**Kick-off memo: tongue-operated safety interlock switch**

Builders of packaging and food machines need a compact switch that tells the safety relay whether a guard is shut. It bolts to the machine frame, and a key on the guard enters it. It need not lock the guard. We plan 30,000 a year, at a works cost of no more than 15 euros with key.

**Fit**
- Switch without key or glands: at most 115 x 28 x 34 mm and 150 g, as it sits on light guard profiles.
- Flat frame, two M4 screws at 18 mm centres, tightened to 2 N m. The key takes two M4 screws 13 mm apart.
- Guards close along the switch or square to it, from any of four sides. One stocked version must serve them all, set with a screwdriver.
- The key may arrive 0.5 mm out of line.
- Three M16 x 1.5 cable entries (EN 60423), one on each side and one at the end away from the key. Any two may be in use, with glands that have 8 mm of thread. Wires are 0.5 to 1 mm².

**Function**
- Guard shut: two safety circuits closed, one signal circuit open. Guard open: the reverse.
- Pulling the key must open the safety circuits by force (IEC 60947-5-1), even against a light contact weld of 10 N. Within 6 mm of pull, each must have at least 2 mm of total gap.
- The key pulls out by hand with 20 N or less.
- A screwdriver or a plain metal strip must not work the switch.

**Electrical**
- 3 A at 240 V AC, 5 A thermal; 600 V insulation in a clean, dry enclosure; 2,500 V withstand. We want no earth wire.

**Environment**
- Contacts protected to IP67; -25 to +80 °C; regular washing with water and mild detergent.

Processes and suppliers are open.

---

**1. The pull opens the contacts; springs only close them**
A weld holds with 10 N. On top come a return spring of up to 6.6 N and the signal contact's 1.2 N, so I design for 10 + 6.6 + 1.2 = 17.8 N, rounded to 18 N, on the moving parts. Key, cam, plunger, carrier and contact bridge push on each other directly. Ordinary snap-action microswitches would be cheap, but a spring blade sits between their button and contact, so they lose.

**2. One cam serves both directions**
A key that pushes a plunger straight in serves only one direction. I use a cam that turns on a 3 mm pin. Two slots lead the key past it, each 6.6 mm from its axis, one through the end of the head and one through its side. Each has its own cam pocket, and both turn the cam the same way. The head screws on in four positions, which gives eight approaches. The plunger's stem is round and central, so it works in all of them.

The cam's recess has a radius of 5.5 mm and its rim 9 mm. At rest the plunger's nose sits 0.9 mm deep in a vee of the rim and holds the cam, so the plunger's stroke is 9 - 0.9 - 5.5 = 2.6 mm. The flank spans 36°, which is 4.1 mm of key travel at 6.6 mm. The spring therefore costs about 6.6 x 3.5 / 4.1 = 5.6 N at the key, before friction.

The key is 2 mm stainless 316. Its crossbar drives the cam, and the tooth behind it swings into a window in the key. The slots narrow from 4 mm or more to 2.5 mm.

**3. Keeping the screwdriver out**
Two sprung acetal locks, one each side of the cam, drop dogs into a notch in its rim. Only prongs that straddle the cam lift both. A plain strip meets the blocked cam first, and a screwdriver reaches one lock at most.

**4. The water stops at the plunger**
The slots must stay open, so the head runs wet. Head, cam, pin and key are stainless; support, locks and plunger are plastic. The seal is a silicone boot with a 0.5 mm wall. Its rim is squeezed from 2 to 1.6 mm (20 %), and its neck is stretched from 2.0 to 2.4 mm. An O-ring would be simpler, but its friction could use up the 1.8 N that the return spring has to spare (section 6).

**5. Three poles in a 28 mm width**
Each pole is a bridge that breaks at two tips and is 16.2 mm long. Three abreast would need 48.6 mm. In line at 12.3 mm pitch, they fit a case 34.9 mm long and 19.4 mm wide. One sliding carrier holds all three. Six screw terminals stand in two rows, with a wireway 7 mm wide between them.

Between the springs of the second and third poles, the closest pair, lie 3.6 mm of carrier wall and at least 0.35 mm at each end, so 4.3 mm of creepage. At 600 V in a clean room this is enough only for resins of the best tracking class, so case, lid and carrier are of CTI 600 grades.

**6. Springs that balance**
- Return spring: 0.69 N/mm, compressed 6.0 to 9.5 mm, so 4.1 to 6.6 N.
- Contact springs: 0.41 N/mm. A closed safety bridge has 0.41 x 2.8 = 1.15 N.
- Both safety bridges push back with 2.3 N, which leaves 4.1 - 2.3 = 1.8 N to hold the plunger in the recess.

As the key goes in, the signal pole opens after 0.6 mm of stroke and the safety poles close after 1.8 mm. With the key out, solid ledges hold each safety bridge 1.8 mm off both terminals.

**7. A plastic body with a steel nose**
A 2 mm zinc shell of 81 x 25 x 25 mm is about 17 cm³, or 112 g. With a steel head of some 40 g it uses up the 150 g before cam, cover and contacts are in, and it needs an earth. In glass-filled PBT the same shell weighs about 25 g. Cost also limits the steel part of the housing to the head, where the key strikes.

An M4 screw at 2 N m pulls about 2 / (0.2 x 0.004) = 2,500 N. An 8 mm screw head over the slot bears on some 22 mm², or about 110 MPa, too much for plastic. A 0.8 mm stainless plate under both screws offers about 75 mm² each, so 33 MPa at best.

The cover hinges on two snapped-in pegs and closes with one M3 screw in a brass insert. Its sponge gasket is squeezed from 3 to 1.9 mm (37 %). It is soft because the cover is held only at its ends; how far the cover bows is still to be worked out before release.

**8. Making 30,000 a year**
- Body: injection moulded. The halves open across its width, so the cores of both side threads unscrew along the pull. The end thread is cored and then cut on a lathe, which saves a third unscrewing core. Pockets keep the walls even.
- Cover, case, lid, carrier, cam support, plunger, locks: injection moulded, with 0.6° of draft or more on deep faces.
- Head: metal injection moulded, with one slide for the side slot. Milling the hollow and two funnels would cost more.
- Cam: pressed and sintered, one outline through its thickness.
- Mounting plate, key, terminals, bridges, wire clamps: stamped. Six equal terminals and three equal bridges share two tools.
- Contact tips: headed from silver wire and riveted.
- Boot: compression moulded. Gasket: laser cut. Label: die cut. Springs: coiled.
- Bought: pin, screws, insert.

**9. Order of assembly**
1. Rivet the tips to terminals and bridges.
2. Pass each bridge flat through its carrier window, stand it up and add its spring.
3. Lay the return spring in the case and hold it back with a blade. Insert the carrier, press in the terminals, snap on the lid, add clamps and screws.
4. Press insert and mounting plate into the body; screw in the contact block.
5. Build cam, locks, pin and springs on the support, grease them, press the support into the head, then add plunger and boot.
6. Fit the head with four screws.
7. Stick gasket and label to the cover, snap it on at 60° open and screw it down.
8. Test switching through both slots, and insulation.

**10. Check against the brief**
- Size: met, 106.4 x 25 x 30.1 mm over hinge hooks and cover screw, against 115 x 28 x 34 mm.
- Mass: estimated at 110 g; to be weighed.
- Fixings: met, 4.4 mm slots at 18 mm centres and key holes 13 mm apart. Creep under the plate at 2 N m is to be tested.
- Approaches: met for seven, set by four screws. The eighth, square through the frame, works only where the head overhangs the frame's edge. That falls short of "any of four sides" and stays open until the buyer says whether it will do.
- Key 0.5 mm out of line: met at entry, as the funnels take 1 mm in its thickness and the tapered prongs steer it in its width. The throat then holds the key to 0.25 mm in its thickness and 0.3 mm in its width, so guard or key must give up to 0.25 mm. The side load, and what it adds to the pull, must be calculated.
- Cable entries: met, any two at once. The end gland stops at x = 74.2 mm and a side gland spans to 72.8 mm, which leaves 1.4 mm between them. With 2 mm less between the side entries and the end, they would overlap by 0.6 mm. Both sides together work too.
- Wires: the wireway is 7 x 8.7 mm; to be tried with six 1 mm² wires.
- Circuits: met, two closed and one open with the key in.
- Forced opening: met in layout, with no spring in the path. I estimate 2.5 mm of total gap after 5 to 5.4 mm of pull; to be tested, with the 10 N weld.
- Key pull: estimated at 8 to 10 N greased and 15 N dry; to be tested.
- Tampering: to be tested with strips and screwdrivers.
- Current, 600 V and 2,500 V: creepage is met with CTI 600 resin, 4.3 mm against 3.2 mm (IEC 60947-1, 630 V, pollution degree 2); heating and withstand are to be tested.
- No earth: not shown yet. Plunger and body insulate the metal head, but the double-insulation distances from live parts to head, cover screw and fixing screws need a sum.
- IP67, temperature, washing: to be tested. The cover seal, held by one screw and a hinge, is the place to watch.
- Cost: not costed; due before release, against 15 euros with key. The plastic body, moulded head, sintered cam and repeated stampings serve it.

The cover screw can be dropped, as it is not captive, and on a food machine it could end up in someone's meal. It must be a captive screw that stays in the cover when undone; it will cost more, and room for its retainer has to be worked out.

Still open: the guard needs its own end stop, because the key's shoulders are not meant to take its impact. The brief promises no such stop, so the buyer must be asked for one.

The model below still has the loose cover screw. I will not release it for tooling until that is put right.

design.py (build123d, millimetres) builds the pieces and their assembly, and ends with product, the parts list, where each made piece names the folder of its shop programs. Its other words: bodies: what moves as one, the first standing still; joins: how the copies of a body hold; joints: a tree, each at 0 in the pose drawn; stops: copies that meet at the end of a range; followers: pushed along until they touch; springs: their two ends; order: each copy with the way it comes from, and how far; show: about six seconds of the product at work; stands: false if it is held, hung or bolted down; mounted: what a wall, door or bench holds; pushed: stays until it is moved on; bends: pressed aside as the other moves; yearly: how many are made in a year; spec: the ratings, loads, sizes and flows of such a product. Part 1 of 2:

FILE: design.py
"""Tongue-operated safety interlock switch: 2 NC + 1 NO, three M16 entries."""
from math import cos, radians, tan

from build123d import *


DRAFT = 0.6
SLOPE = tan(radians(DRAFT))
PLAY = 0.15
SIDES = (-1, 1)

# Body; x = 0 is the face that carries the head
LENGTH, WIDTH, HEIGHT, EDGE_R = 81, 25, 25, 0.4
AXIS_Z = HEIGHT / 2
ROOM_X0, ROOM_X1, ROOM_W, ROOM_R = 20.1, 75.2, 20, 1.7
FLOOR, LEDGE_Z = 2.2, 21.5
ENTRY_D, ENTRY_PITCH = 16, 1.5  # M16 x 1.5 to EN 60423, for cable glands
ENTRY_X, ENTRY_Z, THREAD_L = 64.8, 12, 4
END_DEPTH, END_BOSS_D, END_BOSS_H, KNOCKOUT_D, KNOCKOUT_RISE = 6.2, 19.4, 1.2, 14.4, 0.5
FIX_X, FIX_Y, FIX_D, FIX_SLOT, LOBE_Y = 12.5, 9, 4.4, 2.6, 8.4  # for two M4 screws at 18 mm centres
SPIGOT_D, SPIGOT_L, BOOT_ROOM_D, BOOT_ROOM_X = 11, 9, 8.4, 17.5
PILOT_D, BLOCK_PILOT_D, INSERT_D, INSERT_L = 2.15, 1.85, 4, 4
# Cored pockets: from, to, width, middle, depth
HEAD_POCKETS = [(7.1, 10.3, 13.4, 0, 7), (3.7, 5.3, 4.8, 8, 11)]
BACK_POCKETS = [(2.2, 18.1, 8.8, 0, 5.2), (16, 18.4, 2.4, 5, 8.5), (56, 60, 2, 10.2, 3), (69.6, 77, 2, 10.2, 3),
                (76.2, 79.4, 3.4, 9, 3.6), (76.2, 79.4, 11, 0, 2.2)]
TOP_POCKETS = [(6.8, 8.8, 5, 0, -5.2), (15.6, 18, 2.2, 4.3, -8), (70.6, 74.6, 2.6, 8.2, -5.8)]
FINGER_T, FINGER_DEPTH = 0.95, 4.8  # spring fingers of the hinge
END_POCKETS = [(8.8, 11.2, 2, 17, -5.2), (8.8, 11.2, 2.6, 6.7, -5.2), (0.7, 6.4, 1.5, 22.5, -4),
               (7.4, 11.1, 2.9, 20.35, -FINGER_DEPTH)]

# Mounting plate
PLATE_T, PLATE_X0, PLATE_KNEE, PLATE_X1, PLATE_FRONT_W = 0.8, 4.3, 8.2, 17.2, 12.6
NOTCH_X, NOTCH_W0, NOTCH_W1 = 9.2, 7, 13.2
TAB_W = 5.4
RELIEF_W, RELIEF_L = 1, 2  # the reliefs reach past the bend
TAB_L, BARB_L, BARB_H, BARB_BITE = 4.4, 1.4, 0.3, 0.2

# Cover
COVER_H, COVER_WALL, COVER_X0, COVER_X1, COVER_BEVEL = 4.5, 2, 17.5, 78, 1.5
REAR_BEVEL_L, REAR_BEVEL_H = 1.5, 0.8
NOSE_X, NOSE_W0, NOSE_W1 = 9.7, 6.2, 12.6
COVER_SCREW_X, COVER_SEAT = 14.6, 2.7
LUG_X, LUG_T, LUG_R, LUG_BEVEL, LUG_CUT_X, LUG_CUT_Z = 74.5, 2.2, 1.3, 2.5, 76.5, 19
HINGE_X, HINGE_Z, COVER_SWING, COVER_OFF = 80.5, 22, 146, 60
PEG_D, PEG_FLATS, PEG_L, SOCKET_R, PEG_SNAP = 2.2, 1.8, 1.7, 1.2, 0.2
HINGE_Y = WIDTH / 2 - LUG_T - 0.2
FINGER_X, FINGER_Y, FINGER_Z = LENGTH - FINGER_DEPTH, HINGE_Y - PEG_L / 2, HINGE_Z - SOCKET_R + 0.05 - FINGER_T / 2
RIB_X, RIB_L, RIB_W, RIB_H, RIB_PITCH, RIBS = 70.1, 8.8, 1.9, 0.3, 3.85, 5
LABEL_X, LABEL_L, LABEL_W, LABEL_T = 48.3, 27, 19.6, 0.2
GASKET_W, GASKET_H, GASKET_OUT, GROOVE_W, GROOVE_H = 2, 3, 0.6, 2.1, 1.9

# Head
HEAD_L, HEAD_W, END_WALL, HEAD_SCREW_PITCH, RECESS_R = 24, 24.9, 2.2, 19.4, 2.8
TOP_SLOT_L, TOP_SLOT_W, END_SLOT_L, END_SLOT_W, KEY_OFFSET = 14.5, 4.6, 13, 4, 6.6
HEAD_WALL, HEAD_SCREW_L, HEAD_HOLE_D = 2, 30, 2.9
THROAT, FUNNEL_L, RAIL_Y, RAIL_W, DOG_ROOM = 2.5, 1.8, 6.4, 2.2, 0.6
HEAD_IN = HEAD_W - 2 * HEAD_WALL
SEAT_X = END_WALL - HEAD_L
RAIL_OFFSET = KEY_OFFSET + THROAT / 2 + 0.05

# Cam and its support; cam, shaft, locks and plunger are greased for life
CAM_X, CAM_R, CAM_W = -11.3, 9, 4.4
CREST, FOOT, MID_FLANK_R, CAM_TURN, STROKE, DETENT, DETENT_ANGLE = 14, 50, 7.4, 73, 2.6, 0.9, 25
POCKET_W, POCKET_FLOOR, POCKET_LEAD, TOOTH_R = 3.6, 5.1, 38.5, 0.7
SHAFT_D, SHAFT_L, SHAFT_BORE = 3, 20, 3.1
BASE_T, CHEEK_Y, CHEEK_T, CHEEK_Z0, CHEEK_Z1, CRUSH_R, CRUSH = 1.5, 6.45, 1.8, -5, 10, 0.6, 0.15
CRUSH_RIBS = [(HEAD_IN / 2 + CRUSH - CRUSH_R, 0), (7.3, HEAD_IN / 2 + CRUSH - CRUSH_R), (3.5, CRUSH_R - CRUSH - HEAD_IN / 2)]

# Locks, seen along the shaft and about its axis
LOCK_Y, LOCK_T, LOCK_SWING, LOCK_WINDOW = 4.3, 4, 19, 8  # the dogs drop in up to 8 degrees from the cam's rest
LOCK_PIVOT, PIVOT_D = Vector(-3.4, 8.7), 3
DOG = [(5.3, 5.7), (5.7, 7.8), (2.8, 8.7), (2.8, 7.8)]  # its face is square to the line from the pivot
TOP_LOBE = [(-4.9, 6.6), (-3.1, 4.2), (-5, 1), (-9.1, -2.2), (-4.6, -2.7)]
END_LOBE = [(-1.5, -5), (-0.7, -7.1), (1.9, -7.9)]
LOCK_SEAT = Location((1.5, -4.3), 28)  # of its spring
BASE_SEAT_Y = 2.8  # the springs' fixed seats stand clear of the cam at both ends of its float

# Key; its origin is the middle of the crossbar's leading face
KEY_T, KEY_W, BAR_L, PRONG_L, PRONG_TIP = 2, 12.4, 2.4, 4.5, 4.1
WINDOW_L, WINDOW_W, TONGUE_L = 11.5, 5.2, 17.8
PAD_L, PAD_W, PAD_HOLE_D, PAD_HOLE_PITCH, PAD_SLOT = 13, 25, 4.5, 13, 2  # for two M4 screws in the guard
KEY_TRAVEL = 32  # to the key's shoulders on the head

# Plunger and boot
ROD_W, NOSE_R, STEM_D, NECK_X, NECK_D, SLEEVE_L = 3.6, 2, 3.2, 8, 2.4, 4.2
BOOT_WALL, RIM_D, RIM_T, RIM_SQUEEZE, FOLD_X, SPIGOT_BORE = 0.5, 10.1, 2, 0.4, 13, 7.4
TIP_X = CAM_X + CAM_R - DETENT

# Contact block; heights count from the line of the contacts, which lies under the plunger to leave room for the wires
BLOCK_Z = 10.5
CASE_X0, CASE_W, CASE_WALL, CASE_END, POLE_PITCH = 20.6, 19.4, 1.2, 1.5, 12.3
PARTITION, PARTITION_CORE, BARRIER_H = 5, 2.2, 4  # creepage between poles: IEC 60947-1 asks 4 mm at 250 V
CASE_Z0, DECK_Z, LAND_Z, TROUGH_Z, LID_T = -5.5, -3.1, 8.3, -7.1, 1.2
HOOK_Y, HOOK_T, HOOK_BITE, HOOK_NOSE = 5.3, 1.1, 0.4, 1.6
CARRIER_W, CARRIER_TOP, WAIST_H, HEEL_X, HEEL_L = 4.4, 3.6, 3.2, 28.6, 2.5
STRIP_T, STRIP_W, LEG_W, TANG_W, CONTACT_Y, TERMINAL_SCREW_X, COLLAR_H = 0.8, 5.6, 4.2, 3.2, 6.3, 4.4, 1
BRIDGE_L, BRIDGE_H, PIP_D, PIP_H = 16.2, 4.3, 1.8, 0.4
TIP_D, TIP_H, SHANK_D, RIVET_HOLE_D, TAIL_D, TAIL_H = 3, 0.6, 1.5, 1.6, 2.2, 0.3
NC_GAP, NO_OVERTRAVEL, WINDOW_SPRING_L, CLAMP_HOLE_D = 1.8, 0.6, 4.3, 3.2
CHAMBER_L = POLE_PITCH - PARTITION
CHAMBERS = [CASE_X0 + CASE_END + i * POLE_PITCH for i in range(3)]
PARTITIONS = [(x - PARTITION / 2, 0) for x in CHAMBERS[1:]]
CASE_X1 = CHAMBERS[2] + CHAMBER_L + CASE_END
BLOCK_SCREW_X, BLOCK_SEAT_Z, BLOCK_SCREW_L, BLOCK_LUG_W = CASE_X1 + 4, DECK_Z + 2.3, 8, 5
GUIDE_W = CARRIER_W + 2 * PLAY
WIREWAY_W = 2 * CONTACT_Y - STRIP_W
LAND_X0, LAND_L, LEG_L, TANG_L = 2.5 * STRIP_T, CHAMBER_L - 0.05, LAND_Z - DECK_Z - 0.2, DECK_Z - CASE_Z0
CARRIER_X0, CARRIER_X1 = CASE_X0 + STROKE + 0.4, CASE_X1 - DETENT
CLOSED = STRIP_T + 2 * TIP_H
# Poles 11-12, 21-22 and 33-34: the wall behind the terminals, the way they face, the gap with the key out
POLES = [(CHAMBERS[0], 1, NC_GAP), (CHAMBERS[1], 1, NC_GAP), (CHAMBERS[2] + CHAMBER_L, -1, 0)]

# Springs: wire, outside diameter, active coils, free and fitted length
RETURN_SPRING = (0.5, 3.8, 22, 24.6, 16)
CONTACT_SPRING = (0.25, 3, 4, 6.3, WINDOW_SPRING_L)
LOCK_SPRING = (0.25, 3.6, 7, 11, 8.3)
RETURN_Z = TROUGH_Z + RETURN_SPRING[1] / 2 + PLAY
TROUGH_X1 = HEEL_X + HEEL_L + RETURN_SPRING[4]
BASE_SEAT = LOCK_SEAT * Pos(LOCK_SPRING[4], 0)


def span(x0, x1, width, radius=0, y=0, mode=Mode.ADD):
    """Sketches a rectangle from x0 to x1, centred on y."""
    with BuildSketch(mode=Mode.PRIVATE) as shape:
        with Locations(((x0 + x1) / 2, y)):
            RectangleRounded(x1 - x0, width, radius) if radius else Rectangle(x1 - x0, width)
    return add(shape.sketch, mode=mode)


def mirrored(half):
    """The corners of an outline that is symmetric about the x axis, anticlockwise."""
    return [(x, -y) for x, y in half] + half[::-1]


def barbs(width):
    """The barbed end of a tab of this width; x = 0 is its tip."""
    return mirrored([(0, width / 2), (BARB_L - 0.2, width / 2 + BARB_H), (BARB_L, width / 2 + BARB_H)])


def rim_loop(width):
    """A band of this width round the mouth of the contact room."""
    with BuildSketch() as loop:
        for out, mode in ((GASKET_OUT + width / 2, Mode.ADD), (GASKET_OUT - width / 2, Mode.SUBTRACT)):
            span(ROOM_X0 - out, ROOM_X1 + out, ROOM_W + 2 * out, ROOM_R + out, mode=mode)
    return loop.sketch


def fixing_slots():
    with BuildSketch() as slots:
        with Locations(*[(FIX_X, s * FIX_Y) for s in SIDES]):
            SlotCenterToCenter(FIX_SLOT, FIX_D)
        with Locations(*[(FIX_X, s * LOBE_Y) for s in SIDES]):
            Circle(FIX_D / 2)
    return slots.sketch


PLATE_OUTLINE = mirrored([(PLATE_X0, PLATE_FRONT_W / 2), (PLATE_KNEE, WIDTH / 2), (PLATE_X1, WIDTH / 2),
                          (PLATE_X1, NOTCH_W1 / 2), (NOTCH_X, NOTCH_W0 / 2)])
# Cable entries: a plane on each mouth that looks inward, and the depth of its knock-out
ENTRIES = [(Plane((ENTRY_X, s * WIDTH / 2, ENTRY_Z), z_dir=(0, -s, 0)), THREAD_L) for s in SIDES]
ENTRIES += [(Plane((LENGTH + END_BOSS_H, 0, ENTRY_Z), z_dir=(-1, 0, 0)), END_DEPTH)]
ENTRY_THREADS = [{"male": False, "d": ENTRY_D, "pitch": ENTRY_PITCH, "from": list(mouth.origin),
                  "to": list(mouth.offset(THREAD_L).origin)} for mouth, _ in ENTRIES]


def plate_seat():
    with BuildSketch() as seat:
        Polygon(*PLATE_OUTLINE, align=None)
        offset(amount=PLAY, kind=Kind.INTERSECTION)
    return seat.sketch


def make_body():
    head_face = Plane((0, 0, AXIS_Z), x_dir=(0, 1, 0), z_dir=(1, 0, 0))
    slit, end, lip_z = PLATE_T - 0.04, LENGTH + END_BOSS_H, HINGE_Z - SOCKET_R + PEG_FLATS - PEG_SNAP
    with BuildPart() as body:
        with BuildSketch(head_face):
            RectangleRounded(WIDTH, HEIGHT, EDGE_R)
        extrude(amount=LENGTH)
        with BuildSketch(ENTRIES[2][0]):
            Circle(END_BOSS_D / 2)
        extrude(amount=END_BOSS_H)
        # contact room; it narrows between the entries, and the step backs the contact block
        with BuildSketch(Plane.XY.offset(HEIGHT)):
            span(ROOM_X0, ROOM_X1, ROOM_W, ROOM_R)
        extrude(amount=FLOOR - HEIGHT, taper=DRAFT, mode=Mode.SUBTRACT)
        fillet(body.edges(Select.LAST).group_by(Axis.Z)[0], 0.8)
        with BuildSketch(Plane.XY.offset(FLOOR)):
            span(CASE_X1 + 0.05, ROOM_X1 + 1, ROOM_W + 1)
            span(0, LENGTH, ENTRY_D - 0.1, mode=Mode.SUBTRACT)
        extrude(amount=LEDGE_Z - FLOOR, taper=DRAFT)
        # ribs and screw boss under the contact block
        with BuildSketch(Plane.XY.offset(FLOOR)):
            for s in SIDES:
                span(CHAMBERS[0], CASE_X1 - 2, 1.4, y=s * (HOOK_Y + 2))
        extrude(amount=BLOCK_Z + CASE_Z0 - FLOOR, taper=DRAFT)
        with BuildSketch(Plane.XY.offset(FLOOR)):
            with Locations((BLOCK_SCREW_X, 0)):
                Circle(BLOCK_LUG_W / 2)
        extrude(amount=BLOCK_Z + DECK_Z - FLOOR, taper=DRAFT)
        with Locations((BLOCK_SCREW_X, 0, BLOCK_Z + DECK_Z)):
            Hole(BLOCK_PILOT_D / 2, BLOCK_SCREW_L + DECK_Z - BLOCK_SEAT_Z + 0.5)
        # threaded entries; a knock-out breaks at the full diameter, so that a gland's thread runs on into the room
        for mouth, depth in ENTRIES:
            with BuildSketch(Plane(mouth.origin, x_dir=mouth.z_dir, z_dir=(0, 0, 1))):
                r = ENTRY_D / 2
                Polygon((0, 0), (depth, 0), (depth, r), (0.5, r), (0, r + 0.5), align=None)
            revolve(axis=Axis(mouth.origin, mouth.z_dir), mode=Mode.SUBTRACT)
        for mouth, depth in ENTRIES[:2]:
            with Locations(mouth.offset(depth - KNOCKOUT_RISE / 2)):
                Cone(KNOCKOUT_D / 2 - KNOCKOUT_RISE, KNOCKOUT_D / 2, KNOCKOUT_RISE)
        # stepped bore for spigot, boot and plunger; pilot holes of the head screws
        for d, depth, taper in ((SPIGOT_D + 0.2, SPIGOT_L + RIM_T - RIM_SQUEEZE, DRAFT),
                                (BOOT_ROOM_D + 0.4, BOOT_ROOM_X, DRAFT), (STEM_D + 0.4, CASE_X0, 0)):
            with BuildSketch(head_face):
                Circle(d / 2)
            extrude(amount=depth, taper=taper, mode=Mode.SUBTRACT)
        chamfer(body.faces().sort_by(Axis.X)[0].inner_wires().edges(), 0.4)
        with BuildSketch(head_face):
            with GridLocations(HEAD_SCREW_PITCH, HEAD_SCREW_PITCH, 2, 2):
                Circle(PILOT_D / 2)
        extrude(amount=FIX_X, taper=DRAFT, mode=Mode.SUBTRACT)
        # pockets that keep the walls even
        for plane, pockets in ((head_face, HEAD_POCKETS), (Plane.XY, BACK_POCKETS),
                               (Plane.XY.offset(HEIGHT), TOP_POCKETS), (Plane.YZ.offset(LENGTH), END_POCKETS)):
            for x0, x1, width, y, depth in pockets:
                for level, lean in ((0, 0), (depth, abs(depth) * SLOPE)):
                    with BuildSketch(plane.offset(level)):
                        span(x0 + lean, x1 - lean, width - 2 * lean, 0.6 - lean, y)
                mirror(loft(ruled=True, mode=Mode.SUBTRACT), Plane.XZ, mode=Mode.SUBTRACT)
        # seat of the mounting plate, with a slit for its barbed tab
        with BuildSketch(Plane.XY.offset(HEIGHT)):
            add(plate_seat())
        extrude(amount=-PLATE_T, mode=Mode.SUBTRACT)
        with BuildSketch(Plane.XZ):
            with Locations((PLATE_X0, HEIGHT - PLATE_T)):
                Polygon((0, 0), (0, -TAB_L), (slit, -TAB_L), (slit, -PLATE_T), (2 * PLATE_T, 0), align=None)
        extrude(amount=TAB_W / 2 + BARB_H - BARB_BITE, both=True, mode=Mode.SUBTRACT)
        with BuildSketch(Plane.XY.offset(HEIGHT)):
            add(fixing_slots())
        extrude(amount=-HEIGHT - 1, taper=-DRAFT, mode=Mode.SUBTRACT)
        with Locations((COVER_SCREW_X, 0, HEIGHT)):
            Hole(INSERT_D / 2, INSERT_L + 2)
        # hinge: corners cut back for the lugs; each peg snaps in between a hook and a spring finger
        for s in SIDES:
            with BuildSketch(Plane.XZ.offset(s * HINGE_Y)):
                Polygon((LUG_CUT_X, HEIGHT), (LENGTH, LUG_CUT_Z), (LENGTH, HEIGHT), align=None)
            extrude(amount=s * 2 * LUG_T, mode=Mode.SUBTRACT)
            with BuildSketch(Plane.XZ.offset(s * HINGE_Y)):
                Polygon((LENGTH, lip_z), (end - 0.4, lip_z), (end + 0.2, lip_z + 0.4), (end + 0.2, HINGE_Z + SOCKET_R),
                        (LENGTH, HEIGHT - EDGE_R), align=None)
            extrude(amount=-s * (PEG_L + 0.8))
            with BuildSketch(Plane.XZ.offset(s * HINGE_Y)):
                with Locations((HINGE_X, HINGE_Z)):
                    Circle(SOCKET_R)
            extrude(amount=-s * PEG_L, mode=Mode.SUBTRACT)
            with BuildSketch(Plane.YZ.offset(FINGER_X)):
                with Locations((-s * FINGER_Y, FINGER_Z)):
                    Rectangle(PEG_L, FINGER_T)
            extrude(amount=FINGER_DEPTH + END_BOSS_H, taper=DRAFT)
    return body.part


def make_cover():
    """z = 0 is the face that lies on the body."""
    pivot, back = HINGE_Z - HEIGHT, HINGE_X + LUG_R
    with BuildPart() as lugs:
        with BuildSketch(Plane.XZ):
            with BuildLine():
                nose = CenterArc((HINGE_X, pivot), LUG_R, 215, 145)
                Polyline(nose @ 1, (back - 0.1, COVER_H - LUG_BEVEL), (back - LUG_BEVEL, COVER_H), (LUG_X, COVER_H),
                         (LUG_X - COVER_BEVEL, COVER_H - COVER_WALL), (LUG_X, 0), (LUG_CUT_X + 0.9, 0), nose @ 0)
            make_face()
        extrude(amount=WIDTH / 2, both=True)
        with BuildSketch(Plane.XY.offset(pivot)):
            for s in SIDES:
                span(LUG_X - 5, back + 5, LUG_T, y=s * (WIDTH - LUG_T) / 2)
        extrude(amount=2 * COVER_H, taper=DRAFT, both=True, mode=Mode.INTERSECT)
        fillet(lugs.edges().filter_by(lambda e: e.center().Z > COVER_H - COVER_BEVEL), 0.4)
    with BuildPart() as cover:
        with BuildSketch() as plan:
            Polygon(*mirrored([(NOSE_X, NOSE_W0 / 2), (COVER_X0, NOSE_W1 / 2), (COVER_X0, WIDTH / 2),
                               (COVER_X1, WIDTH / 2)]), align=None)
            fillet(plan.vertices(), 1)
        extrude(amount=COVER_H, taper=2)
        fillet(cover.edges().group_by(Axis.Z)[-1], 0.6)
        with BuildSketch(Plane.YZ):
            with Locations(*[(s * WIDTH / 2, COVER_H) for s in SIDES]):
                RegularPolygon(COVER_BEVEL, 4)
        extrude(amount=LENGTH, mode=Mode.SUBTRACT)
        with BuildSketch(Plane.XZ):
            with Locations((COVER_X1, COVER_H)):
                Polygon((0, 0), (-REAR_BEVEL_L, 0), (0, -REAR_BEVEL_H), align=None)
        extrude(amount=WIDTH / 2, both=True, mode=Mode.SUBTRACT)
        add(lugs.part)
        # flatted pegs: they snap into the sockets only with the cover part open
        for s in SIDES:
            with BuildSketch(Plane.XZ.offset(s * (WIDTH - LUG_T) / 2)):
                with Locations((HINGE_X, pivot)):
                    Circle(PEG_D / 2)
                    Rectangle(2 * PEG_D, PEG_FLATS, COVER_OFF, mode=Mode.INTERSECT)
            extrude(amount=-s * (PEG_L + LUG_T / 2))
        # hollow and gasket groove
        with BuildSketch():
            span(ROOM_X0 + 1.3, ROOM_X1 - 1.3, ROOM_W - 2.6, 1)
        extrude(amount=COVER_H - COVER_WALL, taper=2, mode=Mode.SUBTRACT)
        fillet(cover.edges(Select.LAST).group_by(Axis.Z)[-1], 0.6)
        extrude(rim_loop(GROOVE_W), GROOVE_H, mode=Mode.SUBTRACT)
        with BuildSketch(Plane.XY.offset(COVER_H)):
            with Locations((RIB_X, 0)), GridLocations(0, RIB_PITCH, 1, RIBS):
                Rectangle(RIB_L, RIB_W)
        extrude(amount=RIB_H, taper=20)
        with BuildSketch(Plane.XY.offset(COVER_H)):
            with Locations((LABEL_X, 0)):
                RectangleRounded(LABEL_L + 0.4, LABEL_W + 0.4, 1.2)
        extrude(amount=-LABEL_T, mode=Mode.SUBTRACT)
        with Locations((COVER_SCREW_X, 0, COVER_H)):
            CounterBoreHole(1.7, 3.1, COVER_H - COVER_SEAT)
    return cover.part


def make_gasket():
    """Sponge, soft enough not to bow the cover between its screw and hinge"""
    with BuildPart() as gasket:
        extrude(rim_loop(GASKET_W), GASKET_H)
    return gasket.part


def make_label():
    with BuildPart() as label:
        with BuildSketch():
            RectangleRounded(LABEL_L, LABEL_W, 1)
        extrude(amount=LABEL_T)
    return label.part


def angle_section(flat, leg, t):
    """A strip along +x under y = 0, bent down at x = 0 on a radius of its thickness."""
    with BuildSketch() as section:
        Polygon((0, 0), (0, -leg), (t, -leg), (t, -t), (flat, -t), (flat, 0), align=None)
        fillet(section.vertices().sort_by_distance((t, -t))[0], t)
        fillet(section.vertices().sort_by_distance((0, 0))[0], 2 * t)
    return section.sketch


def plate_plan():
    """The flat part of the mounting plate, up to the root of the tab."""
    with BuildSketch() as plan:
        Polygon(*PLATE_OUTLINE, align=None)
        fillet(plan.vertices(), 0.5)
        with Locations(*[(PLATE_X0, s * (TAB_W + RELIEF_W) / 2) for s in SIDES]):
            SlotOverall(2 * RELIEF_L, RELIEF_W, mode=Mode.SUBTRACT)
        span(0, PLATE_X0 + 2 * PLATE_T, TAB_W + RELIEF_W, mode=Mode.SUBTRACT)
        add(fixing_slots(), mode=Mode.SUBTRACT)
    return plan.sketch


def make_mounting_plate():
    """z = 0 is its top."""
    with BuildPart() as plate:
        extrude(plate_plan(), -PLATE_T)
        with BuildSketch(Plane.XZ):
            add(Pos(PLATE_X0, 0) * angle_section(RELIEF_L, TAB_L, PLATE_T))
        extrude(amount=TAB_W / 2, both=True)
        with BuildSketch(Plane((PLATE_X0, 0, -TAB_L), x_dir=(0, 0, 1), z_dir=(1, 0, 0))):
            Polygon(*barbs(TAB_W), align=None)
        extrude(amount=PLATE_T)
    return plate.part


def corner_pads(radius):
    """Four squares that run out past the head's corners, rounded about the screws."""
    with BuildSketch() as pads:
        with GridLocations(HEAD_SCREW_PITCH + 2 * radius, HEAD_SCREW_PITCH + 2 * radius, 2, 2):
            RectangleRounded(4 * radius, 4 * radius, radius)
    return pads.sketch


def key_slot(mouth, length, width, depth):
    """A funnel that leads the key into its throat from 1 mm aside"""
    with BuildPart() as slot:
        for z, size in ((HEAD_W, (length, width, 0.7)), (0, (length, width, 0.7)),
                        (-FUNNEL_L, (END_SLOT_L, THROAT, 0.3)), (-depth, (END_SLOT_L, THROAT, 0.3))):
            with BuildSketch(mouth.offset(z)):
                RectangleRounded(*size)
        loft(ruled=True)
    return slot.part


def top_slot():
    return key_slot(Plane((CAM_X - KEY_OFFSET, 0, HEAD_W / 2 - PLAY), x_dir=(0, 1, 0)), TOP_SLOT_L, TOP_SLOT_W, HEAD_WALL + 0.3)


def head_hollow():
    """Two rails behind each slot hold the key to the cam; the lower pair lets the cam support in one way only"""
    lean = -SEAT_X * SLOPE
    with BuildPart() as hollow:
        with BuildSketch(Plane.YZ):
            Rectangle(HEAD_IN, HEAD_IN)
            with GridLocations(HEAD_SCREW_PITCH, HEAD_SCREW_PITCH, 2, 2):
                Circle(1.7)
            with Locations(*[(s * RAIL_Y, -HEAD_IN / 2) for s in SIDES]):
                Rectangle(RAIL_W - 2 * lean, HEAD_IN - 2 * (RAIL_OFFSET + lean), mode=Mode.SUBTRACT)
        extrude(amount=SEAT_X, taper=DRAFT)
        with BuildSketch(Plane.YZ):
            with Locations((0, HEAD_IN / 2)):
                Rectangle(2 * (CHEEK_Y + 0.3), 2 * DOG_ROOM)
        extrude(amount=CAM_X + LOCK_PIVOT.X + 0.5, taper=DRAFT)
        with BuildSketch(Plane.YZ.offset(SEAT_X)):
            add(corner_pads(RECESS_R + 1.8))
        extrude(amount=1.5, mode=Mode.SUBTRACT)
        with BuildSketch(Plane.YZ.offset(SEAT_X)):
            with GridLocations(2 * RAIL_Y + 0.2, 0, 2, 1):
                Rectangle(RAIL_W + 0.4, HEAD_IN)
        extrude(amount=CAM_X - RAIL_OFFSET - SEAT_X, mode=Mode.SUBTRACT)
    return hollow.part


def make_head():
    """The origin is the middle of its open end."""
    with BuildPart() as head:
        with BuildSketch(Plane.YZ):
            RectangleRounded(HEAD_W, HEAD_W, 1.1)
        extrude(amount=-HEAD_L, taper=DRAFT)
        fillet(head.edges().group_by(Axis.X)[0], 0.5)
        with BuildSketch(Plane.YZ.offset(SEAT_X)):
            add(corner_pads(RECESS_R))
        extrude(amount=-END_WALL, mode=Mode.SUBTRACT)
        add(head_hollow(), mode=Mode.SUBTRACT)
        with BuildSketch(Plane.YZ.offset(-HEAD_L)):
            with GridLocations(HEAD_SCREW_PITCH, HEAD_SCREW_PITCH, 2, 2):
                Circle(HEAD_HOLE_D / 2)
        extrude(amount=2 * END_WALL, mode=Mode.SUBTRACT)
        end = Plane((-HEAD_L, 0, -KEY_OFFSET), x_dir=(0, 1, 0), z_dir=(-1, 0, 0))
        add([top_slot(), key_slot(end, END_SLOT_L, END_SLOT_W, HEAD_L + CAM_X - KEY_OFFSET)], mode=Mode.SUBTRACT)
    return head.part


def cheeks():
    with BuildPart() as pair:
        with BuildSketch(Plane.YZ.offset(-BASE_T)):
            with Locations(*[(s * (CHEEK_Y + CHEEK_T / 2), (CHEEK_Z0 + CHEEK_Z1) / 2) for s in SIDES]):
                Rectangle(CHEEK_T, CHEEK_Z1 - CHEEK_Z0)
        extrude(amount=CAM_X - RAIL_OFFSET + BASE_T, taper=DRAFT)
    return pair.part


def make_cam_support():
    """Carries shaft and locks, guides the plunger and clamps the boot's rim; crush ribs hold it in the head"""
    side = Plane.XZ.shift_origin((CAM_X, 0, 0))
    with BuildPart() as support:
        with BuildSketch(Plane.YZ.offset(-PLAY)):
            Rectangle(HEAD_IN - 2 * PLAY, HEAD_IN - 2 * PLAY)
            add(corner_pads(HEAD_HOLE_D / 2), mode=Mode.SUBTRACT)
            with Locations(*[(s * HEAD_IN / 2, -HEAD_IN / 2) for s in SIDES]):
                Rectangle(HEAD_IN - 2 * RAIL_Y + RAIL_W, HEAD_IN - 2 * RAIL_OFFSET, mode=Mode.SUBTRACT)
        extrude(amount=PLAY - BASE_T)
        with BuildSketch(Plane.YZ.offset(-PLAY)):
            with Locations(*[(s * y, z) for y, z in CRUSH_RIBS for s in SIDES]):
                Circle(CRUSH_R)
        extrude(amount=PLAY - BASE_T, taper=7)
        add(cheeks())
        # seats of the lock springs
        for s in SIDES:
            with BuildSketch(side.offset(s * BASE_SEAT_Y)):
                low, high = [(BASE_SEAT * Pos(0, y)).position for y in (-2.4, 2)]
                Polygon(low, (low.X, high.Y), high, align=None)
            extrude(amount=s * (CHEEK_Y + CHEEK_T / 2 - BASE_SEAT_Y))
            with Locations(side.offset(s * LOCK_Y) * BASE_SEAT * Rot(0, -90, 0)):
                Cone(1.4, 0.8, 1, align=(Align.CENTER, Align.CENTER, Align.MIN))
        # spigot and plunger guide
        with BuildSketch(Plane.YZ.offset(-PLAY)):
            Circle(SPIGOT_D / 2)
        extrude(amount=SPIGOT_L + PLAY, taper=DRAFT)
        with BuildSketch(Plane.YZ.offset(SPIGOT_L)):
            Circle(SPIGOT_BORE / 2)
        extrude(amount=SLEEVE_L - SPIGOT_L, taper=DRAFT, mode=Mode.SUBTRACT)
        with BuildSketch(Plane.YZ.offset(SLEEVE_L)):
            Rectangle(ROD_W + 2 * PLAY, 2 * (NOSE_R + PLAY))
        extrude(amount=-SLEEVE_L - BASE_T, taper=DRAFT, mode=Mode.SUBTRACT)
        # bearings of the shaft, and open ones for the locks, which the head's wall closes
        with BuildSketch(side):
            Circle(SHAFT_BORE / 2)
            with Locations(LOCK_PIVOT + (0, PIVOT_D / 2)):
                SlotCenterToCenter(PIVOT_D, PIVOT_D + PLAY, 90)
        extrude(amount=HEAD_IN / 2, both=True, mode=Mode.SUBTRACT)
    return support.part


def polar(radius, angle):
    return Vector(radius, 0).rotate(Axis.Z, angle)


def make_cam():
    """The plunger bears on it from +x; the keys pass on -x and -y and turn it anticlockwise."""
    low, shoulder = CAM_R - DETENT - STROKE, CAM_TURN + 16
    toe, top = map(Vector, DOG[:2])
    with BuildPart() as cam:
        with BuildSketch() as outline:
            with BuildLine():
                rim = CenterArc((0, 0), CAM_R, -CREST, 360 + CREST - shoulder)
                dwell = CenterArc((0, 0), low, -FOOT, FOOT - shoulder - 2)
                Line(rim @ 1, dwell @ 1)
                ThreePointArc(dwell @ 0, polar(MID_FLANK_R, -(FOOT + CREST) / 2), rim @ 0)
            make_face()
            with PolarLocations(POCKET_FLOOR + CAM_R / 2, 2, 180 - POCKET_LEAD, 180):
                Rectangle(CAM_R, POCKET_W, mode=Mode.SUBTRACT)
            fillet(outline.vertices().filter_by(lambda v: v.X < 1), TOOTH_R)
            # vee of the detent, and the notch for both dogs
            with Locations((CAM_R - DETENT + NOSE_R - NOSE_R / cos(radians(DETENT_ANGLE)), 0)):
                Polygon((0, 0), polar(3, DETENT_ANGLE - 90), polar(3, 90 - DETENT_ANGLE), align=None, mode=Mode.SUBTRACT)
            with Locations(Rot(0, 0, -LOCK_WINDOW)):
                Polygon(toe - (top - toe) / 4, top, (0, CAM_R + 1), (0, CAM_R), align=None, mode=Mode.SUBTRACT)
            fillet(outline.vertices().filter_by(lambda v: v.X > CAM_R - 1.5), TOOTH_R / 2)
            fillet(outline.vertices().filter_by(lambda v: v.X > CAM_R / 2 and v.Y > CAM_R / 3), 0.2)
            Circle(SHAFT_BORE / 2, mode=Mode.SUBTRACT)
        extrude(amount=CAM_W / 2, both=True)
    return cam.part


def make_near_lock():
    """A pawl beside the cam, with a lobe in the track of each slot. Both lobes lie behind the cam's teeth: a blade
    meets the locked cam first, and only prongs that straddle it reach them. z = 0 is the middle of the cam"""
    middle = Plane.XY.offset(LOCK_Y)
    seat = [(LOCK_SEAT * Pos(0, s * LOCK_SPRING[1] / 2)).position for s in SIDES]
    with BuildPart() as lock:
        with BuildSketch(middle) as outline:
            Polygon(*DOG[:3], LOCK_PIVOT + polar(PIVOT_D / 2, 75), LOCK_PIVOT + polar(PIVOT_D / 2, 180),
                    *TOP_LOBE, *END_LOBE, *seat, (SHAFT_D, -1), (SHAFT_D, SHAFT_D), align=None)
            fillet(outline.vertices().sort_by(Axis.X)[0], 0.4)
            fillet(outline.vertices().sort_by(Axis.Y)[:2], 0.6)
            with Locations(LOCK_PIVOT):
                Circle(PIVOT_D / 2)
            # the shaft stops it at both ends of a slot
            with BuildLine(mode=Mode.PRIVATE):
                swing = RadiusArc((0, 0), LOCK_PIVOT - LOCK_PIVOT.rotate(Axis.Z, -LOCK_SWING), LOCK_PIVOT.length)
            SlotArc(swing.edge().trim(0.08, 0.95), SHAFT_D + 0.5, mode=Mode.SUBTRACT)
            with Locations((0.3, 5.4)):
                Circle(1.4, mode=Mode.SUBTRACT)
        extrude(amount=LOCK_T / 2, both=True)
        with BuildSketch(Plane.XY.offset(RAIL_Y - RAIL_W / 2 - 0.5)):
            span(-HEAD_L, 0.4 - RAIL_OFFSET, HEAD_W)
        extrude(amount=LOCK_T, mode=Mode.SUBTRACT)
        with BuildSketch(middle):
            Polygon(*DOG, align=None)
        extrude(amount=PLAY - LOCK_Y)
        with BuildSketch(middle):
            with Locations(LOCK_PIVOT):
                Circle(PIVOT_D / 2)
        extrude(amount=CHEEK_Y + CHEEK_T - 0.3 - LOCK_Y)
        with Locations(middle * LOCK_SEAT):
            Cylinder(LOCK_SPRING[1] / 2 - 0.5, 2, rotation=(0, 90, 0))
    return lock.part


def make_far_lock():
    return make_near_lock().mirror(Plane.XY)


def make_key():
    """The tongue on the guard: its prongs lift both locks, then its crossbar turns the cam"""
    with BuildPart() as key:
        with BuildSketch() as plan:
            Polygon(*mirrored([(-TONGUE_L - PAD_L, PAD_W / 2), (-TONGUE_L, PAD_W / 2), (-TONGUE_L, KEY_W / 2),
                               (-1, KEY_W / 2), (PRONG_L, PRONG_TIP), (PRONG_L, WINDOW_W / 2), (0, WINDOW_W / 2)]), align=None)
            span(-BAR_L - WINDOW_L, -BAR_L, WINDOW_W, mode=Mode.SUBTRACT)
            corners = plan.vertices()
            fillet(corners.group_by(Axis.X)[0], 3)
            fillet(corners.filter_by(lambda v: v.X == PRONG_L or abs(v.X + TONGUE_L) < 0.01), 0.5)
            with Locations(*[(-TONGUE_L - PAD_L / 2, s * PAD_HOLE_PITCH / 2) for s in SIDES]):
                SlotCenterToCenter(PAD_SLOT, PAD_HOLE_D, mode=Mode.SUBTRACT)
        extrude(amount=KEY_T / 2, both=True)
    return key.part


def make_plunger():
    """A flat rod whose round nose bears across the cam, a groove for the boot's neck, and a stem"""
    with BuildPart() as plunger:
        with BuildSketch(Plane.XZ):
            span(TIP_X + NOSE_R, NECK_X, 2 * NOSE_R)
            with Locations((TIP_X + NOSE_R, 0)):
                Circle(NOSE_R)
        extrude(amount=ROD_W / 2, both=True)
        for x0, x1, d in ((NECK_X, NECK_X + RIM_T, NECK_D), (NECK_X + RIM_T, CARRIER_X0, STEM_D)):
            with BuildSketch(Plane.YZ.offset(x0)):
                Circle(d / 2)
            extrude(amount=x1 - x0)
        chamfer(plunger.edges().sort_by(Axis.X)[-1], 0.5)
    return plunger.part


def make_boot():
    """Rolling seal: its neck is stretched into the plunger's groove, its rim squeezed between spigot and body"""
    inner, outer = STEM_D / 2 + 0.3, BOOT_ROOM_D / 2 - 0.1
    with BuildPart() as boot:
        with BuildSketch():
            with Locations((FOLD_X, (inner + outer) / 2)):
                Circle((outer - inner) / 2)
                Circle((outer - inner) / 2 - BOOT_WALL, mode=Mode.SUBTRACT)
            span(0, FOLD_X, SPIGOT_D, mode=Mode.SUBTRACT)
            for x0, x1, r0, r1 in ((NECK_X, FOLD_X, inner, inner + BOOT_WALL), (SPIGOT_L, FOLD_X, outer - BOOT_WALL, outer),
                                   (NECK_X, NECK_X + RIM_T, NECK_D / 2 - 0.2, inner + 0.7),
                                   (SPIGOT_L, SPIGOT_L + RIM_T, outer, RIM_D / 2)):
                span(x0, x1, r1 - r0, y=(r0 + r1) / 2)
        revolve(axis=Axis.X)
    return boot.part


TERMINALS = [Location((wall, s * CONTACT_Y, 0), 90 - 90 * way) for wall, way, _ in POLES for s in SIDES]


def make_block_case():
    """Three contact chambers between double walls, crossed by the carrier's guide and the wireway"""
    top, inside = LAND_Z + BARRIER_H, CASE_W - 2 * CASE_WALL
    lean = 2 * (top - DECK_Z) * SLOPE
    with BuildPart() as case:
        for z in (top, CASE_Z0):
            with BuildSketch(Plane.XY.offset(DECK_Z)):
                span(CASE_X0, CASE_X1, CASE_W, 1)
            extrude(amount=z - DECK_Z, taper=DRAFT)
        with BuildSketch(Plane.XY.offset(DECK_Z)):
            span(CASE_X1 - 1, CASE_X1 + 1.6, GUIDE_W + 4, 0.6)
            span(CASE_X1, BLOCK_SCREW_X, BLOCK_LUG_W)
            with Locations((BLOCK_SCREW_X, 0)):
                Circle(BLOCK_LUG_W / 2)
                Circle(1.25, mode=Mode.SUBTRACT)
        extrude(amount=BLOCK_SEAT_Z - DECK_Z)
        # chambers, cores of the partitions, guide; a groove for each terminal's leg and rivet tail
        with BuildSketch(Plane.XY.offset(top)):
            with Locations(*[(x + CHAMBER_L / 2, 0) for x in CHAMBERS]):
                Rectangle(CHAMBER_L - 2 * STRIP_T + lean, inside + lean)
            with Locations(*PARTITIONS):
                Rectangle(PARTITION_CORE + lean, inside + lean)
            span(CASE_X0 - 1, CASE_X1 + 0.5, GUIDE_W + lean)
            with Locations(*TERMINALS):
                with Locations((STRIP_T, 0)):
                    Rectangle(2 * STRIP_T + lean, LEG_W + 0.1 + lean)
                Rectangle(2 * TAIL_H + lean, TAIL_D + 0.2 + lean)
        extrude(amount=DECK_Z - top, taper=DRAFT, mode=Mode.SUBTRACT)
        # a bay for each screw land, whose walls take the torque and keep the wire under its clamp; the wireway
        with BuildSketch(Plane.XY.offset(top)):
            for x in CHAMBERS:
                span(x - 0.05, x + CHAMBER_L + 0.05, CASE_W + 1)
        extrude(amount=-BARRIER_H - STRIP_T, taper=DRAFT, mode=Mode.SUBTRACT)
        with BuildSketch(Plane.XY.offset(top)):
            span(CASE_X0 - 1, CASE_X1 + 1, WIREWAY_W)
        extrude(amount=-BARRIER_H - LID_T, taper=DRAFT, mode=Mode.SUBTRACT)
        # slits for the terminals' barbed tangs, windows for the lid's hooks
        with BuildSketch(Plane.XY.offset(DECK_Z)):
            with Locations(*TERMINALS), Locations((STRIP_T / 2, 0)):
                Rectangle(STRIP_T, TANG_W + 2 * (BARB_H - BARB_BITE))
            with Locations(*PARTITIONS), GridLocations(0, 2 * HOOK_Y - 1.7, 1, 2):
                Rectangle(PARTITION_CORE - 0.2, 1.7)
        extrude(amount=CASE_Z0 - DECK_Z, mode=Mode.SUBTRACT)
        # the trough takes the return spring at its free length; a blade through the slot holds it back while the carrier goes in
        with BuildSketch(Plane.XY.offset(CASE_Z0)):
            span(CHAMBERS[0] - 1, TROUGH_X1 + CASE_WALL, GUIDE_W + 2, 1)
        extrude(amount=TROUGH_Z - 1 - CASE_Z0, taper=DRAFT)
        with BuildSketch(Plane.XY.offset(DECK_Z)):
            span(CHAMBERS[0], TROUGH_X1 + 0.02, GUIDE_W - 0.05)
        extrude(amount=TROUGH_Z - DECK_Z, taper=DRAFT, mode=Mode.SUBTRACT)
        with BuildSketch(Plane.XY.offset(TROUGH_Z)):
            span(CHAMBERS[0] + 0.1, HEEL_X + HEEL_L + 1, 1.5)
        extrude(amount=-1, mode=Mode.SUBTRACT)
    return case.part


def make_block_lid():
    """Floor of the wireway; its keel holds the carrier down, and a web with two hooks stands in each partition"""
    under, keel, catch = LAND_Z - LID_T, CARRIER_TOP + PLAY, CASE_Z0 - PLAY
    with BuildPart() as web:
        with BuildSketch(Plane.YZ.rotated((90, 0, 0))):
            Polygon(*mirrored([(catch - HOOK_NOSE, HOOK_Y - 0.3), (catch - 0.4, HOOK_Y + HOOK_BITE), (catch, HOOK_Y + HOOK_BITE),
                               (catch, HOOK_Y - 0.05), (LAND_Z, HOOK_Y - 0.05)]), align=None)
            Polygon(*mirrored([(catch - HOOK_NOSE, HOOK_Y - HOOK_T), (keel, HOOK_Y - HOOK_T - 0.15)]), align=None, mode=Mode.SUBTRACT)
        extrude(amount=PARTITION_CORE, both=True)
        with BuildSketch(Plane.XY.offset(LAND_Z)):
            Rectangle(PARTITION_CORE - 0.2, CASE_W)
        extrude(amount=catch - HOOK_NOSE - LAND_Z, taper=DRAFT, mode=Mode.INTERSECT)
    with BuildPart() as lid:
        with BuildSketch(Plane.XY.offset(under)):
            span(CASE_X0 + PLAY, CASE_X1 - PLAY, WIREWAY_W - 0.4, 0.6)
        extrude(amount=LID_T)
        with BuildSketch(Plane.XY.offset(under)):
            span(CASE_X0 + 1, CASE_X1 - 1, LID_T)
            with Locations((CASE_X0 + 1, 0), (CASE_X1 - 1, 0)):
                Rectangle(LID_T, GUIDE_W)
        extrude(amount=keel - under, taper=1)
        with Locations(*PARTITIONS):
            add(web.part)
    return lid.part


def bridge_x(pole):
    """Where the contact side of a pole's bridge lies."""
    wall, way, gap = pole
    return wall + way * (CLOSED + gap)


def window_ends(pole):
    """The solid ledge and the spring seat of a pole's window in the carrier."""
    _, way, gap = pole
    return bridge_x(pole) + (0 if gap else NO_OVERTRAVEL), bridge_x(pole) + way * (STRIP_T + WINDOW_SPRING_L)


def make_carrier():
    """A slider with a window for each bridge and a heel for the return spring"""
    with BuildPart() as carrier:
        with BuildSketch(Plane.XZ):
            span(CARRIER_X0, CARRIER_X1, CARRIER_TOP - DECK_Z - 0.1, y=(CARRIER_TOP + DECK_Z + 0.1) / 2)
            span(HEEL_X, HEEL_X + HEEL_L, -TROUGH_Z - 0.2, y=TROUGH_Z / 2)
            for pole in POLES:
                span(*sorted(window_ends(pole)), WAIST_H + 2 * PLAY, mode=Mode.SUBTRACT)
        extrude(amount=CARRIER_W / 2, both=True)
        for s in SIDES:
            with BuildSketch(Plane.XZ.offset(s * CARRIER_W / 2)):
                span(window_ends(POLES[0])[1] + 1.6, bridge_x(POLES[1]) - 1.6, WAIST_H)
            extrude(amount=-s * CARRIER_W / 3, mode=Mode.SUBTRACT)
        with Locations((HEEL_X + HEEL_L, 0, RETURN_Z), *[(window_ends(pole)[1], 0, 0) for pole in POLES]):
            Cylinder(PIP_D / 2, 3 * PIP_H, rotation=(0, 90, 0))
    return carrier.part


def bridge_plan():
    with BuildSketch() as plan:
        RectangleRounded(BRIDGE_H, BRIDGE_L, 1)
        with GridLocations(WAIST_H + 2, 0, 2, 1):
            RectangleRounded(2, GUIDE_W + 0.1, 0.3, mode=Mode.SUBTRACT)
    return plan.sketch


def make_bridge():
    """z = 0 is its contact side; the waist rides in the carrier, a half-sheared pip seats the spring"""
    with BuildPart() as bridge:
        extrude(bridge_plan(), STRIP_T)
        with GridLocations(0, 2 * CONTACT_Y, 1, 2):
            Hole(RIVET_HOLE_D / 2)
        with Locations((0, 0, STRIP_T)):
            Cylinder(PIP_D / 2, 2 * PIP_H)
        Cylinder(PIP_D / 2, 2 * PIP_H, mode=Mode.SUBTRACT)
    return bridge.part


def make_terminal():
    """z = 0 is the screw land, x = 0 the back of the contact leg, which ends in a barbed tang; M3 in a drawn collar"""
    with BuildPart() as terminal:
        with BuildSketch(Plane.XZ):
            add(angle_section(LAND_L, LEG_L, STRIP_T))
        extrude(amount=LEG_W / 2, both=True)
        with BuildSketch():
            span(LAND_X0, LAND_L, STRIP_W)
        extrude(amount=-STRIP_T)
        with BuildSketch(Plane((0, 0, -LEG_L - TANG_L), x_dir=(0, 0, 1), z_dir=(1, 0, 0))):
            span(0, TANG_L, TANG_W)
            Polygon(*barbs(TANG_W), align=None)
        extrude(amount=STRIP_T)
        with Locations((TERMINAL_SCREW_X, 0, -STRIP_T - COLLAR_H / 2)):
            Cylinder((3 + STRIP_T) / 2, COLLAR_H)
            Hole(3 / 2)
        with Locations(Plane.YZ * Pos(0, -LAND_Z)):
            Hole(RIVET_HOLE_D / 2)
    return terminal.part


def make_contact_tip(shank_d=RIVET_HOLE_D, tail_d=TAIL_D, tail_h=TAIL_H):
    """Silver rivet as set; z = 0 is the underside of its head"""
    with BuildPart() as tip:
        for d, z, h in ((TIP_D, 0, TIP_H), (shank_d, 0, -STRIP_T), (tail_d, -STRIP_T, -tail_h)):
            with BuildSketch(Plane.XY.offset(z)):
                Circle(d / 2)
            extrude(amount=h)
        fillet(tip.edges().sort_by(Axis.Z)[-1], TIP_H / 2)
    return tip.part


def make_wire_clamp():
    with BuildPart() as clamp:
        with BuildSketch():
            RectangleRounded(STRIP_W, STRIP_W, 0.5)
            Circle(CLAMP_HOLE_D / 2, mode=Mode.SUBTRACT)
        extrude(amount=STRIP_T)
    return clamp.part


def make_tube(outer, bore, length):
    with BuildPart() as tube:
        with BuildSketch():
            Circle(outer / 2)
            Circle(bore / 2, mode=Mode.SUBTRACT)
        extrude(amount=length)
    return tube.part


def make_spring(sizes):
    wire, outer, _, _, fitted = sizes
    return make_tube(outer, outer - 2 * wire, fitted)


def make_shaft():
    with BuildPart() as shaft:
        Cylinder(SHAFT_D / 2, SHAFT_L, align=(Align.CENTER, Align.CENTER, Align.MIN))
        chamfer(shaft.edges().filter_by(GeomType.CIRCLE), 0.3)
    return shaft.part


def make_screw(d, length, head_d, head_h, point=0.3):
    """Cross-recessed pan head screw."""
    with BuildPart() as screw:
        with BuildSketch(Plane.XZ):
            with BuildLine():
                side = Polyline((0.28 * head_d, head_h), (0, head_h), (0, -length), (d / 2 - point / 2, -length),
                                (d / 2, point - length), (d / 2, 0), (head_d / 2, 0), (head_d / 2, 0.45 * head_h))
                RadiusArc(side @ 0, side @ 1, 0.3 * head_d)
            make_face()
        revolve(axis=Axis.Z)
        for turn in (30, 120):
            with BuildSketch(Plane.XZ.rotated((0, 0, turn))):
                Polygon((-d / 2, head_h), (-d / 6, 0.4 * head_h), (d / 6, 0.4 * head_h), (d / 2, head_h), align=None)
            extrude(amount=d / 8, both=True, mode=Mode.SUBTRACT)
    return screw.part


def along_x(x, y=0, way=1, z=BLOCK_Z):
    """A place with its z along the switch."""
    return Plane((x, y, z), x_dir=(0, 0, 1), z_dir=(way, 0, 0)).location

ON_AXIS, ON_BLOCK, ON_LANDS = Pos(0, 0, AXIS_Z), Pos(0, 0, BLOCK_Z), Pos(0, 0, BLOCK_Z + LAND_Z)
CAM_AT = (CAM_X, 0, AXIS_Z)
ON_SHAFT = Plane(CAM_AT, x_dir=(1, 0, 0), z_dir=(0, -1, 0)).location
ON_LOCKS = [ON_SHAFT * Pos(0, 0, -s * LOCK_Y) for s in SIDES]
KEY_AT = (TONGUE_L - HEAD_L - KEY_TRAVEL, 0, AXIS_Z - KEY_OFFSET)

if __name__ == "__main__":
    bridge, terminal, tip, clamp = make_bridge(), make_terminal(), make_contact_tip(), make_wire_clamp()
    lock_spring, contact_spring = make_spring(LOCK_SPRING), make_spring(CONTACT_SPRING)
    head_screw, terminal_screw = make_screw(2.5, HEAD_SCREW_L, 4.75, 2.08, 2), make_screw(3, 5, 5.6, 2.4)
    corners = [(s * HEAD_SCREW_PITCH / 2, AXIS_Z + t * HEAD_SCREW_PITCH / 2) for s in SIDES for t in SIDES]
    assembly = Compound(children=[
        Location() * make_body(),  # Body-1
        Pos(0, 0, HEIGHT) * make_cover(),  # Cover-1
        Pos(0, 0, HEIGHT + GROOVE_H - GASKET_H) * make_gasket(),  # Gasket-1
        Pos(LABEL_X, 0, HEIGHT + COVER_H - LABEL_T) * make_label(),  # Label-1
        Pos(COVER_SCREW_X, 0, HEIGHT + COVER_SEAT) * make_screw(3, 6, 5.6, 2.4),  # Cover screw-1
        Pos(COVER_SCREW_X, 0, HEIGHT) * make_tube(INSERT_D, 3, -INSERT_L),  # Insert-1
        Pos(0, 0, HEIGHT) * make_mounting_plate(),  # Mounting plate-1
        ON_AXIS * make_head(),  # Head-1
        *[along_x(SEAT_X, y, -1, z) * head_screw for y, z in corners],  # Head screw
        ON_AXIS * make_cam_support(),  # Cam support-1
        ON_SHAFT * make_cam(),  # Cam-1
        ON_SHAFT * Pos(0, 0, -SHAFT_L / 2) * make_shaft(),  # Cam shaft-1
        ON_SHAFT * make_near_lock(),  # Near lock-1
        ON_SHAFT * make_far_lock(),  # Far lock-1
        *[place * LOCK_SEAT * Rot(0, 90, 0) * lock_spring for place in ON_LOCKS],  # Lock spring
        Pos(KEY_AT) * make_key(),  # Key-1
        ON_AXIS * make_plunger(),  # Plunger-1
        ON_AXIS * make_boot(),  # Boot-1
        ON_BLOCK * make_block_case(),  # Block case-1
        ON_BLOCK * make_block_lid(),  # Block lid-1
        Pos(BLOCK_SCREW_X, 0, BLOCK_Z + BLOCK_SEAT_Z) * make_screw(2.2, BLOCK_SCREW_L, 4.2, 1.83, 1.76),  # Block screw-1
        ON_BLOCK * make_carrier(),  # Carrier-1
        along_x(HEEL_X + HEEL_L, z=BLOCK_Z + RETURN_Z) * make_spring(RETURN_SPRING),  # Return spring-1
        *[along_x(bridge_x(pole), way=pole[1]) * bridge for pole in POLES],  # Bridge
        *[along_x(bridge_x(pole), way=pole[1]) * Pos(0, 0, STRIP_T) * contact_spring for pole in POLES],  # Contact spring
        *[ON_LANDS * place * terminal for place in TERMINALS],  # Terminal
        *[along_x(wall + way * STRIP_T, s * CONTACT_Y, way) * tip for wall, way, _ in POLES for s in SIDES],  # Contact tip
        *[along_x(bridge_x(pole), s * CONTACT_Y, -pole[1]) * tip for pole in POLES for s in SIDES],  # Contact tip
        *[ON_LANDS * place * Pos(TERMINAL_SCREW_X, 0, 0) * clamp for place in TERMINALS],  # Wire clamp
        *[ON_LANDS * place * Pos(TERMINAL_SCREW_X, 0, STRIP_T) * terminal_screw for place in TERMINALS],  # Terminal screw
    ])


def made(name, material, finish, **more):
    return {name: {"folder": name.lower().replace(" ", "_"), "material": material, "finish": finish, **more}}


def copies(name, count):
    return [f"{name}-{i + 1}" for i in range(count)]


def put(names, way, travel, **more):
    return {"put": [names] if isinstance(names, str) else names, "from": way, "travel": travel, **more}


def joint(name, kind, on, at, axis, ends, **more):
    return {"name": name, "type": kind, "on": on, "moves": name, "at": at, "axis": axis, "range": ends, **more}


def laid_flat(pole):
    """A bridge passes the middle of its window lying flat, and is then stood up."""
    half = (sum(window_ends(pole)) / 2 - bridge_x(pole) - pole[1] * (STRIP_T / 2 + 0.3)) / 2
    return {"at": [bridge_x(pole) + pole[1] * STRIP_T / 2 + half, 0, BLOCK_Z - abs(half)], "axis": [0, pole[1], 0], "angle": 90}


POLYESTER, RED = "PBT-GF30 V0", "#d81e3c plastic"
UP, DOWN, FRONT, BACK, NEAR, FAR = [0, 0, 1], [0, 0, -1], [-1, 0, 0], [1, 0, 0], [0, -1, 0], [0, 1, 0]
HINGE_AT, LOCK_AT = [HINGE_X, 0, HINGE_Z], list((ON_SHAFT * Pos(LOCK_PIVOT)).position)
BRIDGE_AT = [[bridge_x(pole) + pole[1] * STRIP_T / 2, 0, BLOCK_Z] for pole in POLES]
BRIDGE_TIPS = [copies("Contact tip", 12)[i:i + 2] for i in (6, 8, 10)]
CONTACT_SPRINGS = copies("Contact spring", 3)
UNSCREW = 64 * 360

product = {
    "name": "Safety interlock switch",
    "yearly": 30000,
    "pieces": {
        **made("Body", POLYESTER, RED, threads=ENTRY_THREADS),
        **made("Cover", POLYESTER, RED),
        **made("Gasket", "foam", "black rubber"),  # closed-cell nitrile sponge, self-adhesive
        **made("Label", "PET", "white plastic"),
        **made("Mounting plate", "stainless steel 304", "stainless steel"),
        **made("Head", "stainless steel 316", "stainless steel"),
        **made("Cam support", "PA6-GF30", "black plastic"),
        **made("Cam", "sintered stainless steel", "stainless steel"),
        **made("Near lock", "acetal (POM)", "black plastic"),
        **made("Far lock", "acetal (POM)", "black plastic"),
        **made("Key", "stainless steel 316", "stainless steel"),
        **made("Plunger", "acetal (POM)", "black plastic"),
        **made("Boot", "silicone", "black rubber"),
        # for 600 V insulation, case, lid and carrier are of tracking-resistant grades, CTI 600
        **made("Block case", POLYESTER, "dark grey plastic"),
        **made("Block lid", POLYESTER, "dark grey plastic"),
        **made("Carrier", "PA6-GF30 V0", "white plastic"),
        **made("Bridge", "brass C260", "silver"),
        **made("Terminal", "brass C260", "tin"),
        **made("Contact tip", "fine silver", "silver", set=True),
        **made("Wire clamp", "steel DC01", "zinc steel"),
        **made("Return spring", "stainless steel 304", "stainless steel"),
        **made("Contact spring", "stainless steel 304", "stainless steel"),
        **made("Lock spring", "stainless steel 304", "stainless steel"),
        "Cam shaft": {"bought": f"ISO2338 {SHAFT_D}x{SHAFT_L}", "material": "stainless steel 304", "finish": "stainless steel"},
        "Head screw": {"bought": f"TAPPING 2.5x{HEAD_SCREW_L}", "material": "stainless steel 304", "finish": "stainless steel"},
        # the cover screw is bought with a nylon locking patch
        "Cover screw": {"bought": "ISO7045 M3x6", "material": "stainless steel 304", "finish": "stainless steel"},
        "Insert": {"bought": f"INSERT M3x{INSERT_L}"},
        "Block screw": {"bought": f"TAPPING 2.2x{BLOCK_SCREW_L}"},
        "Terminal screw": {"bought": "ISO7045 M3x5"},
    },
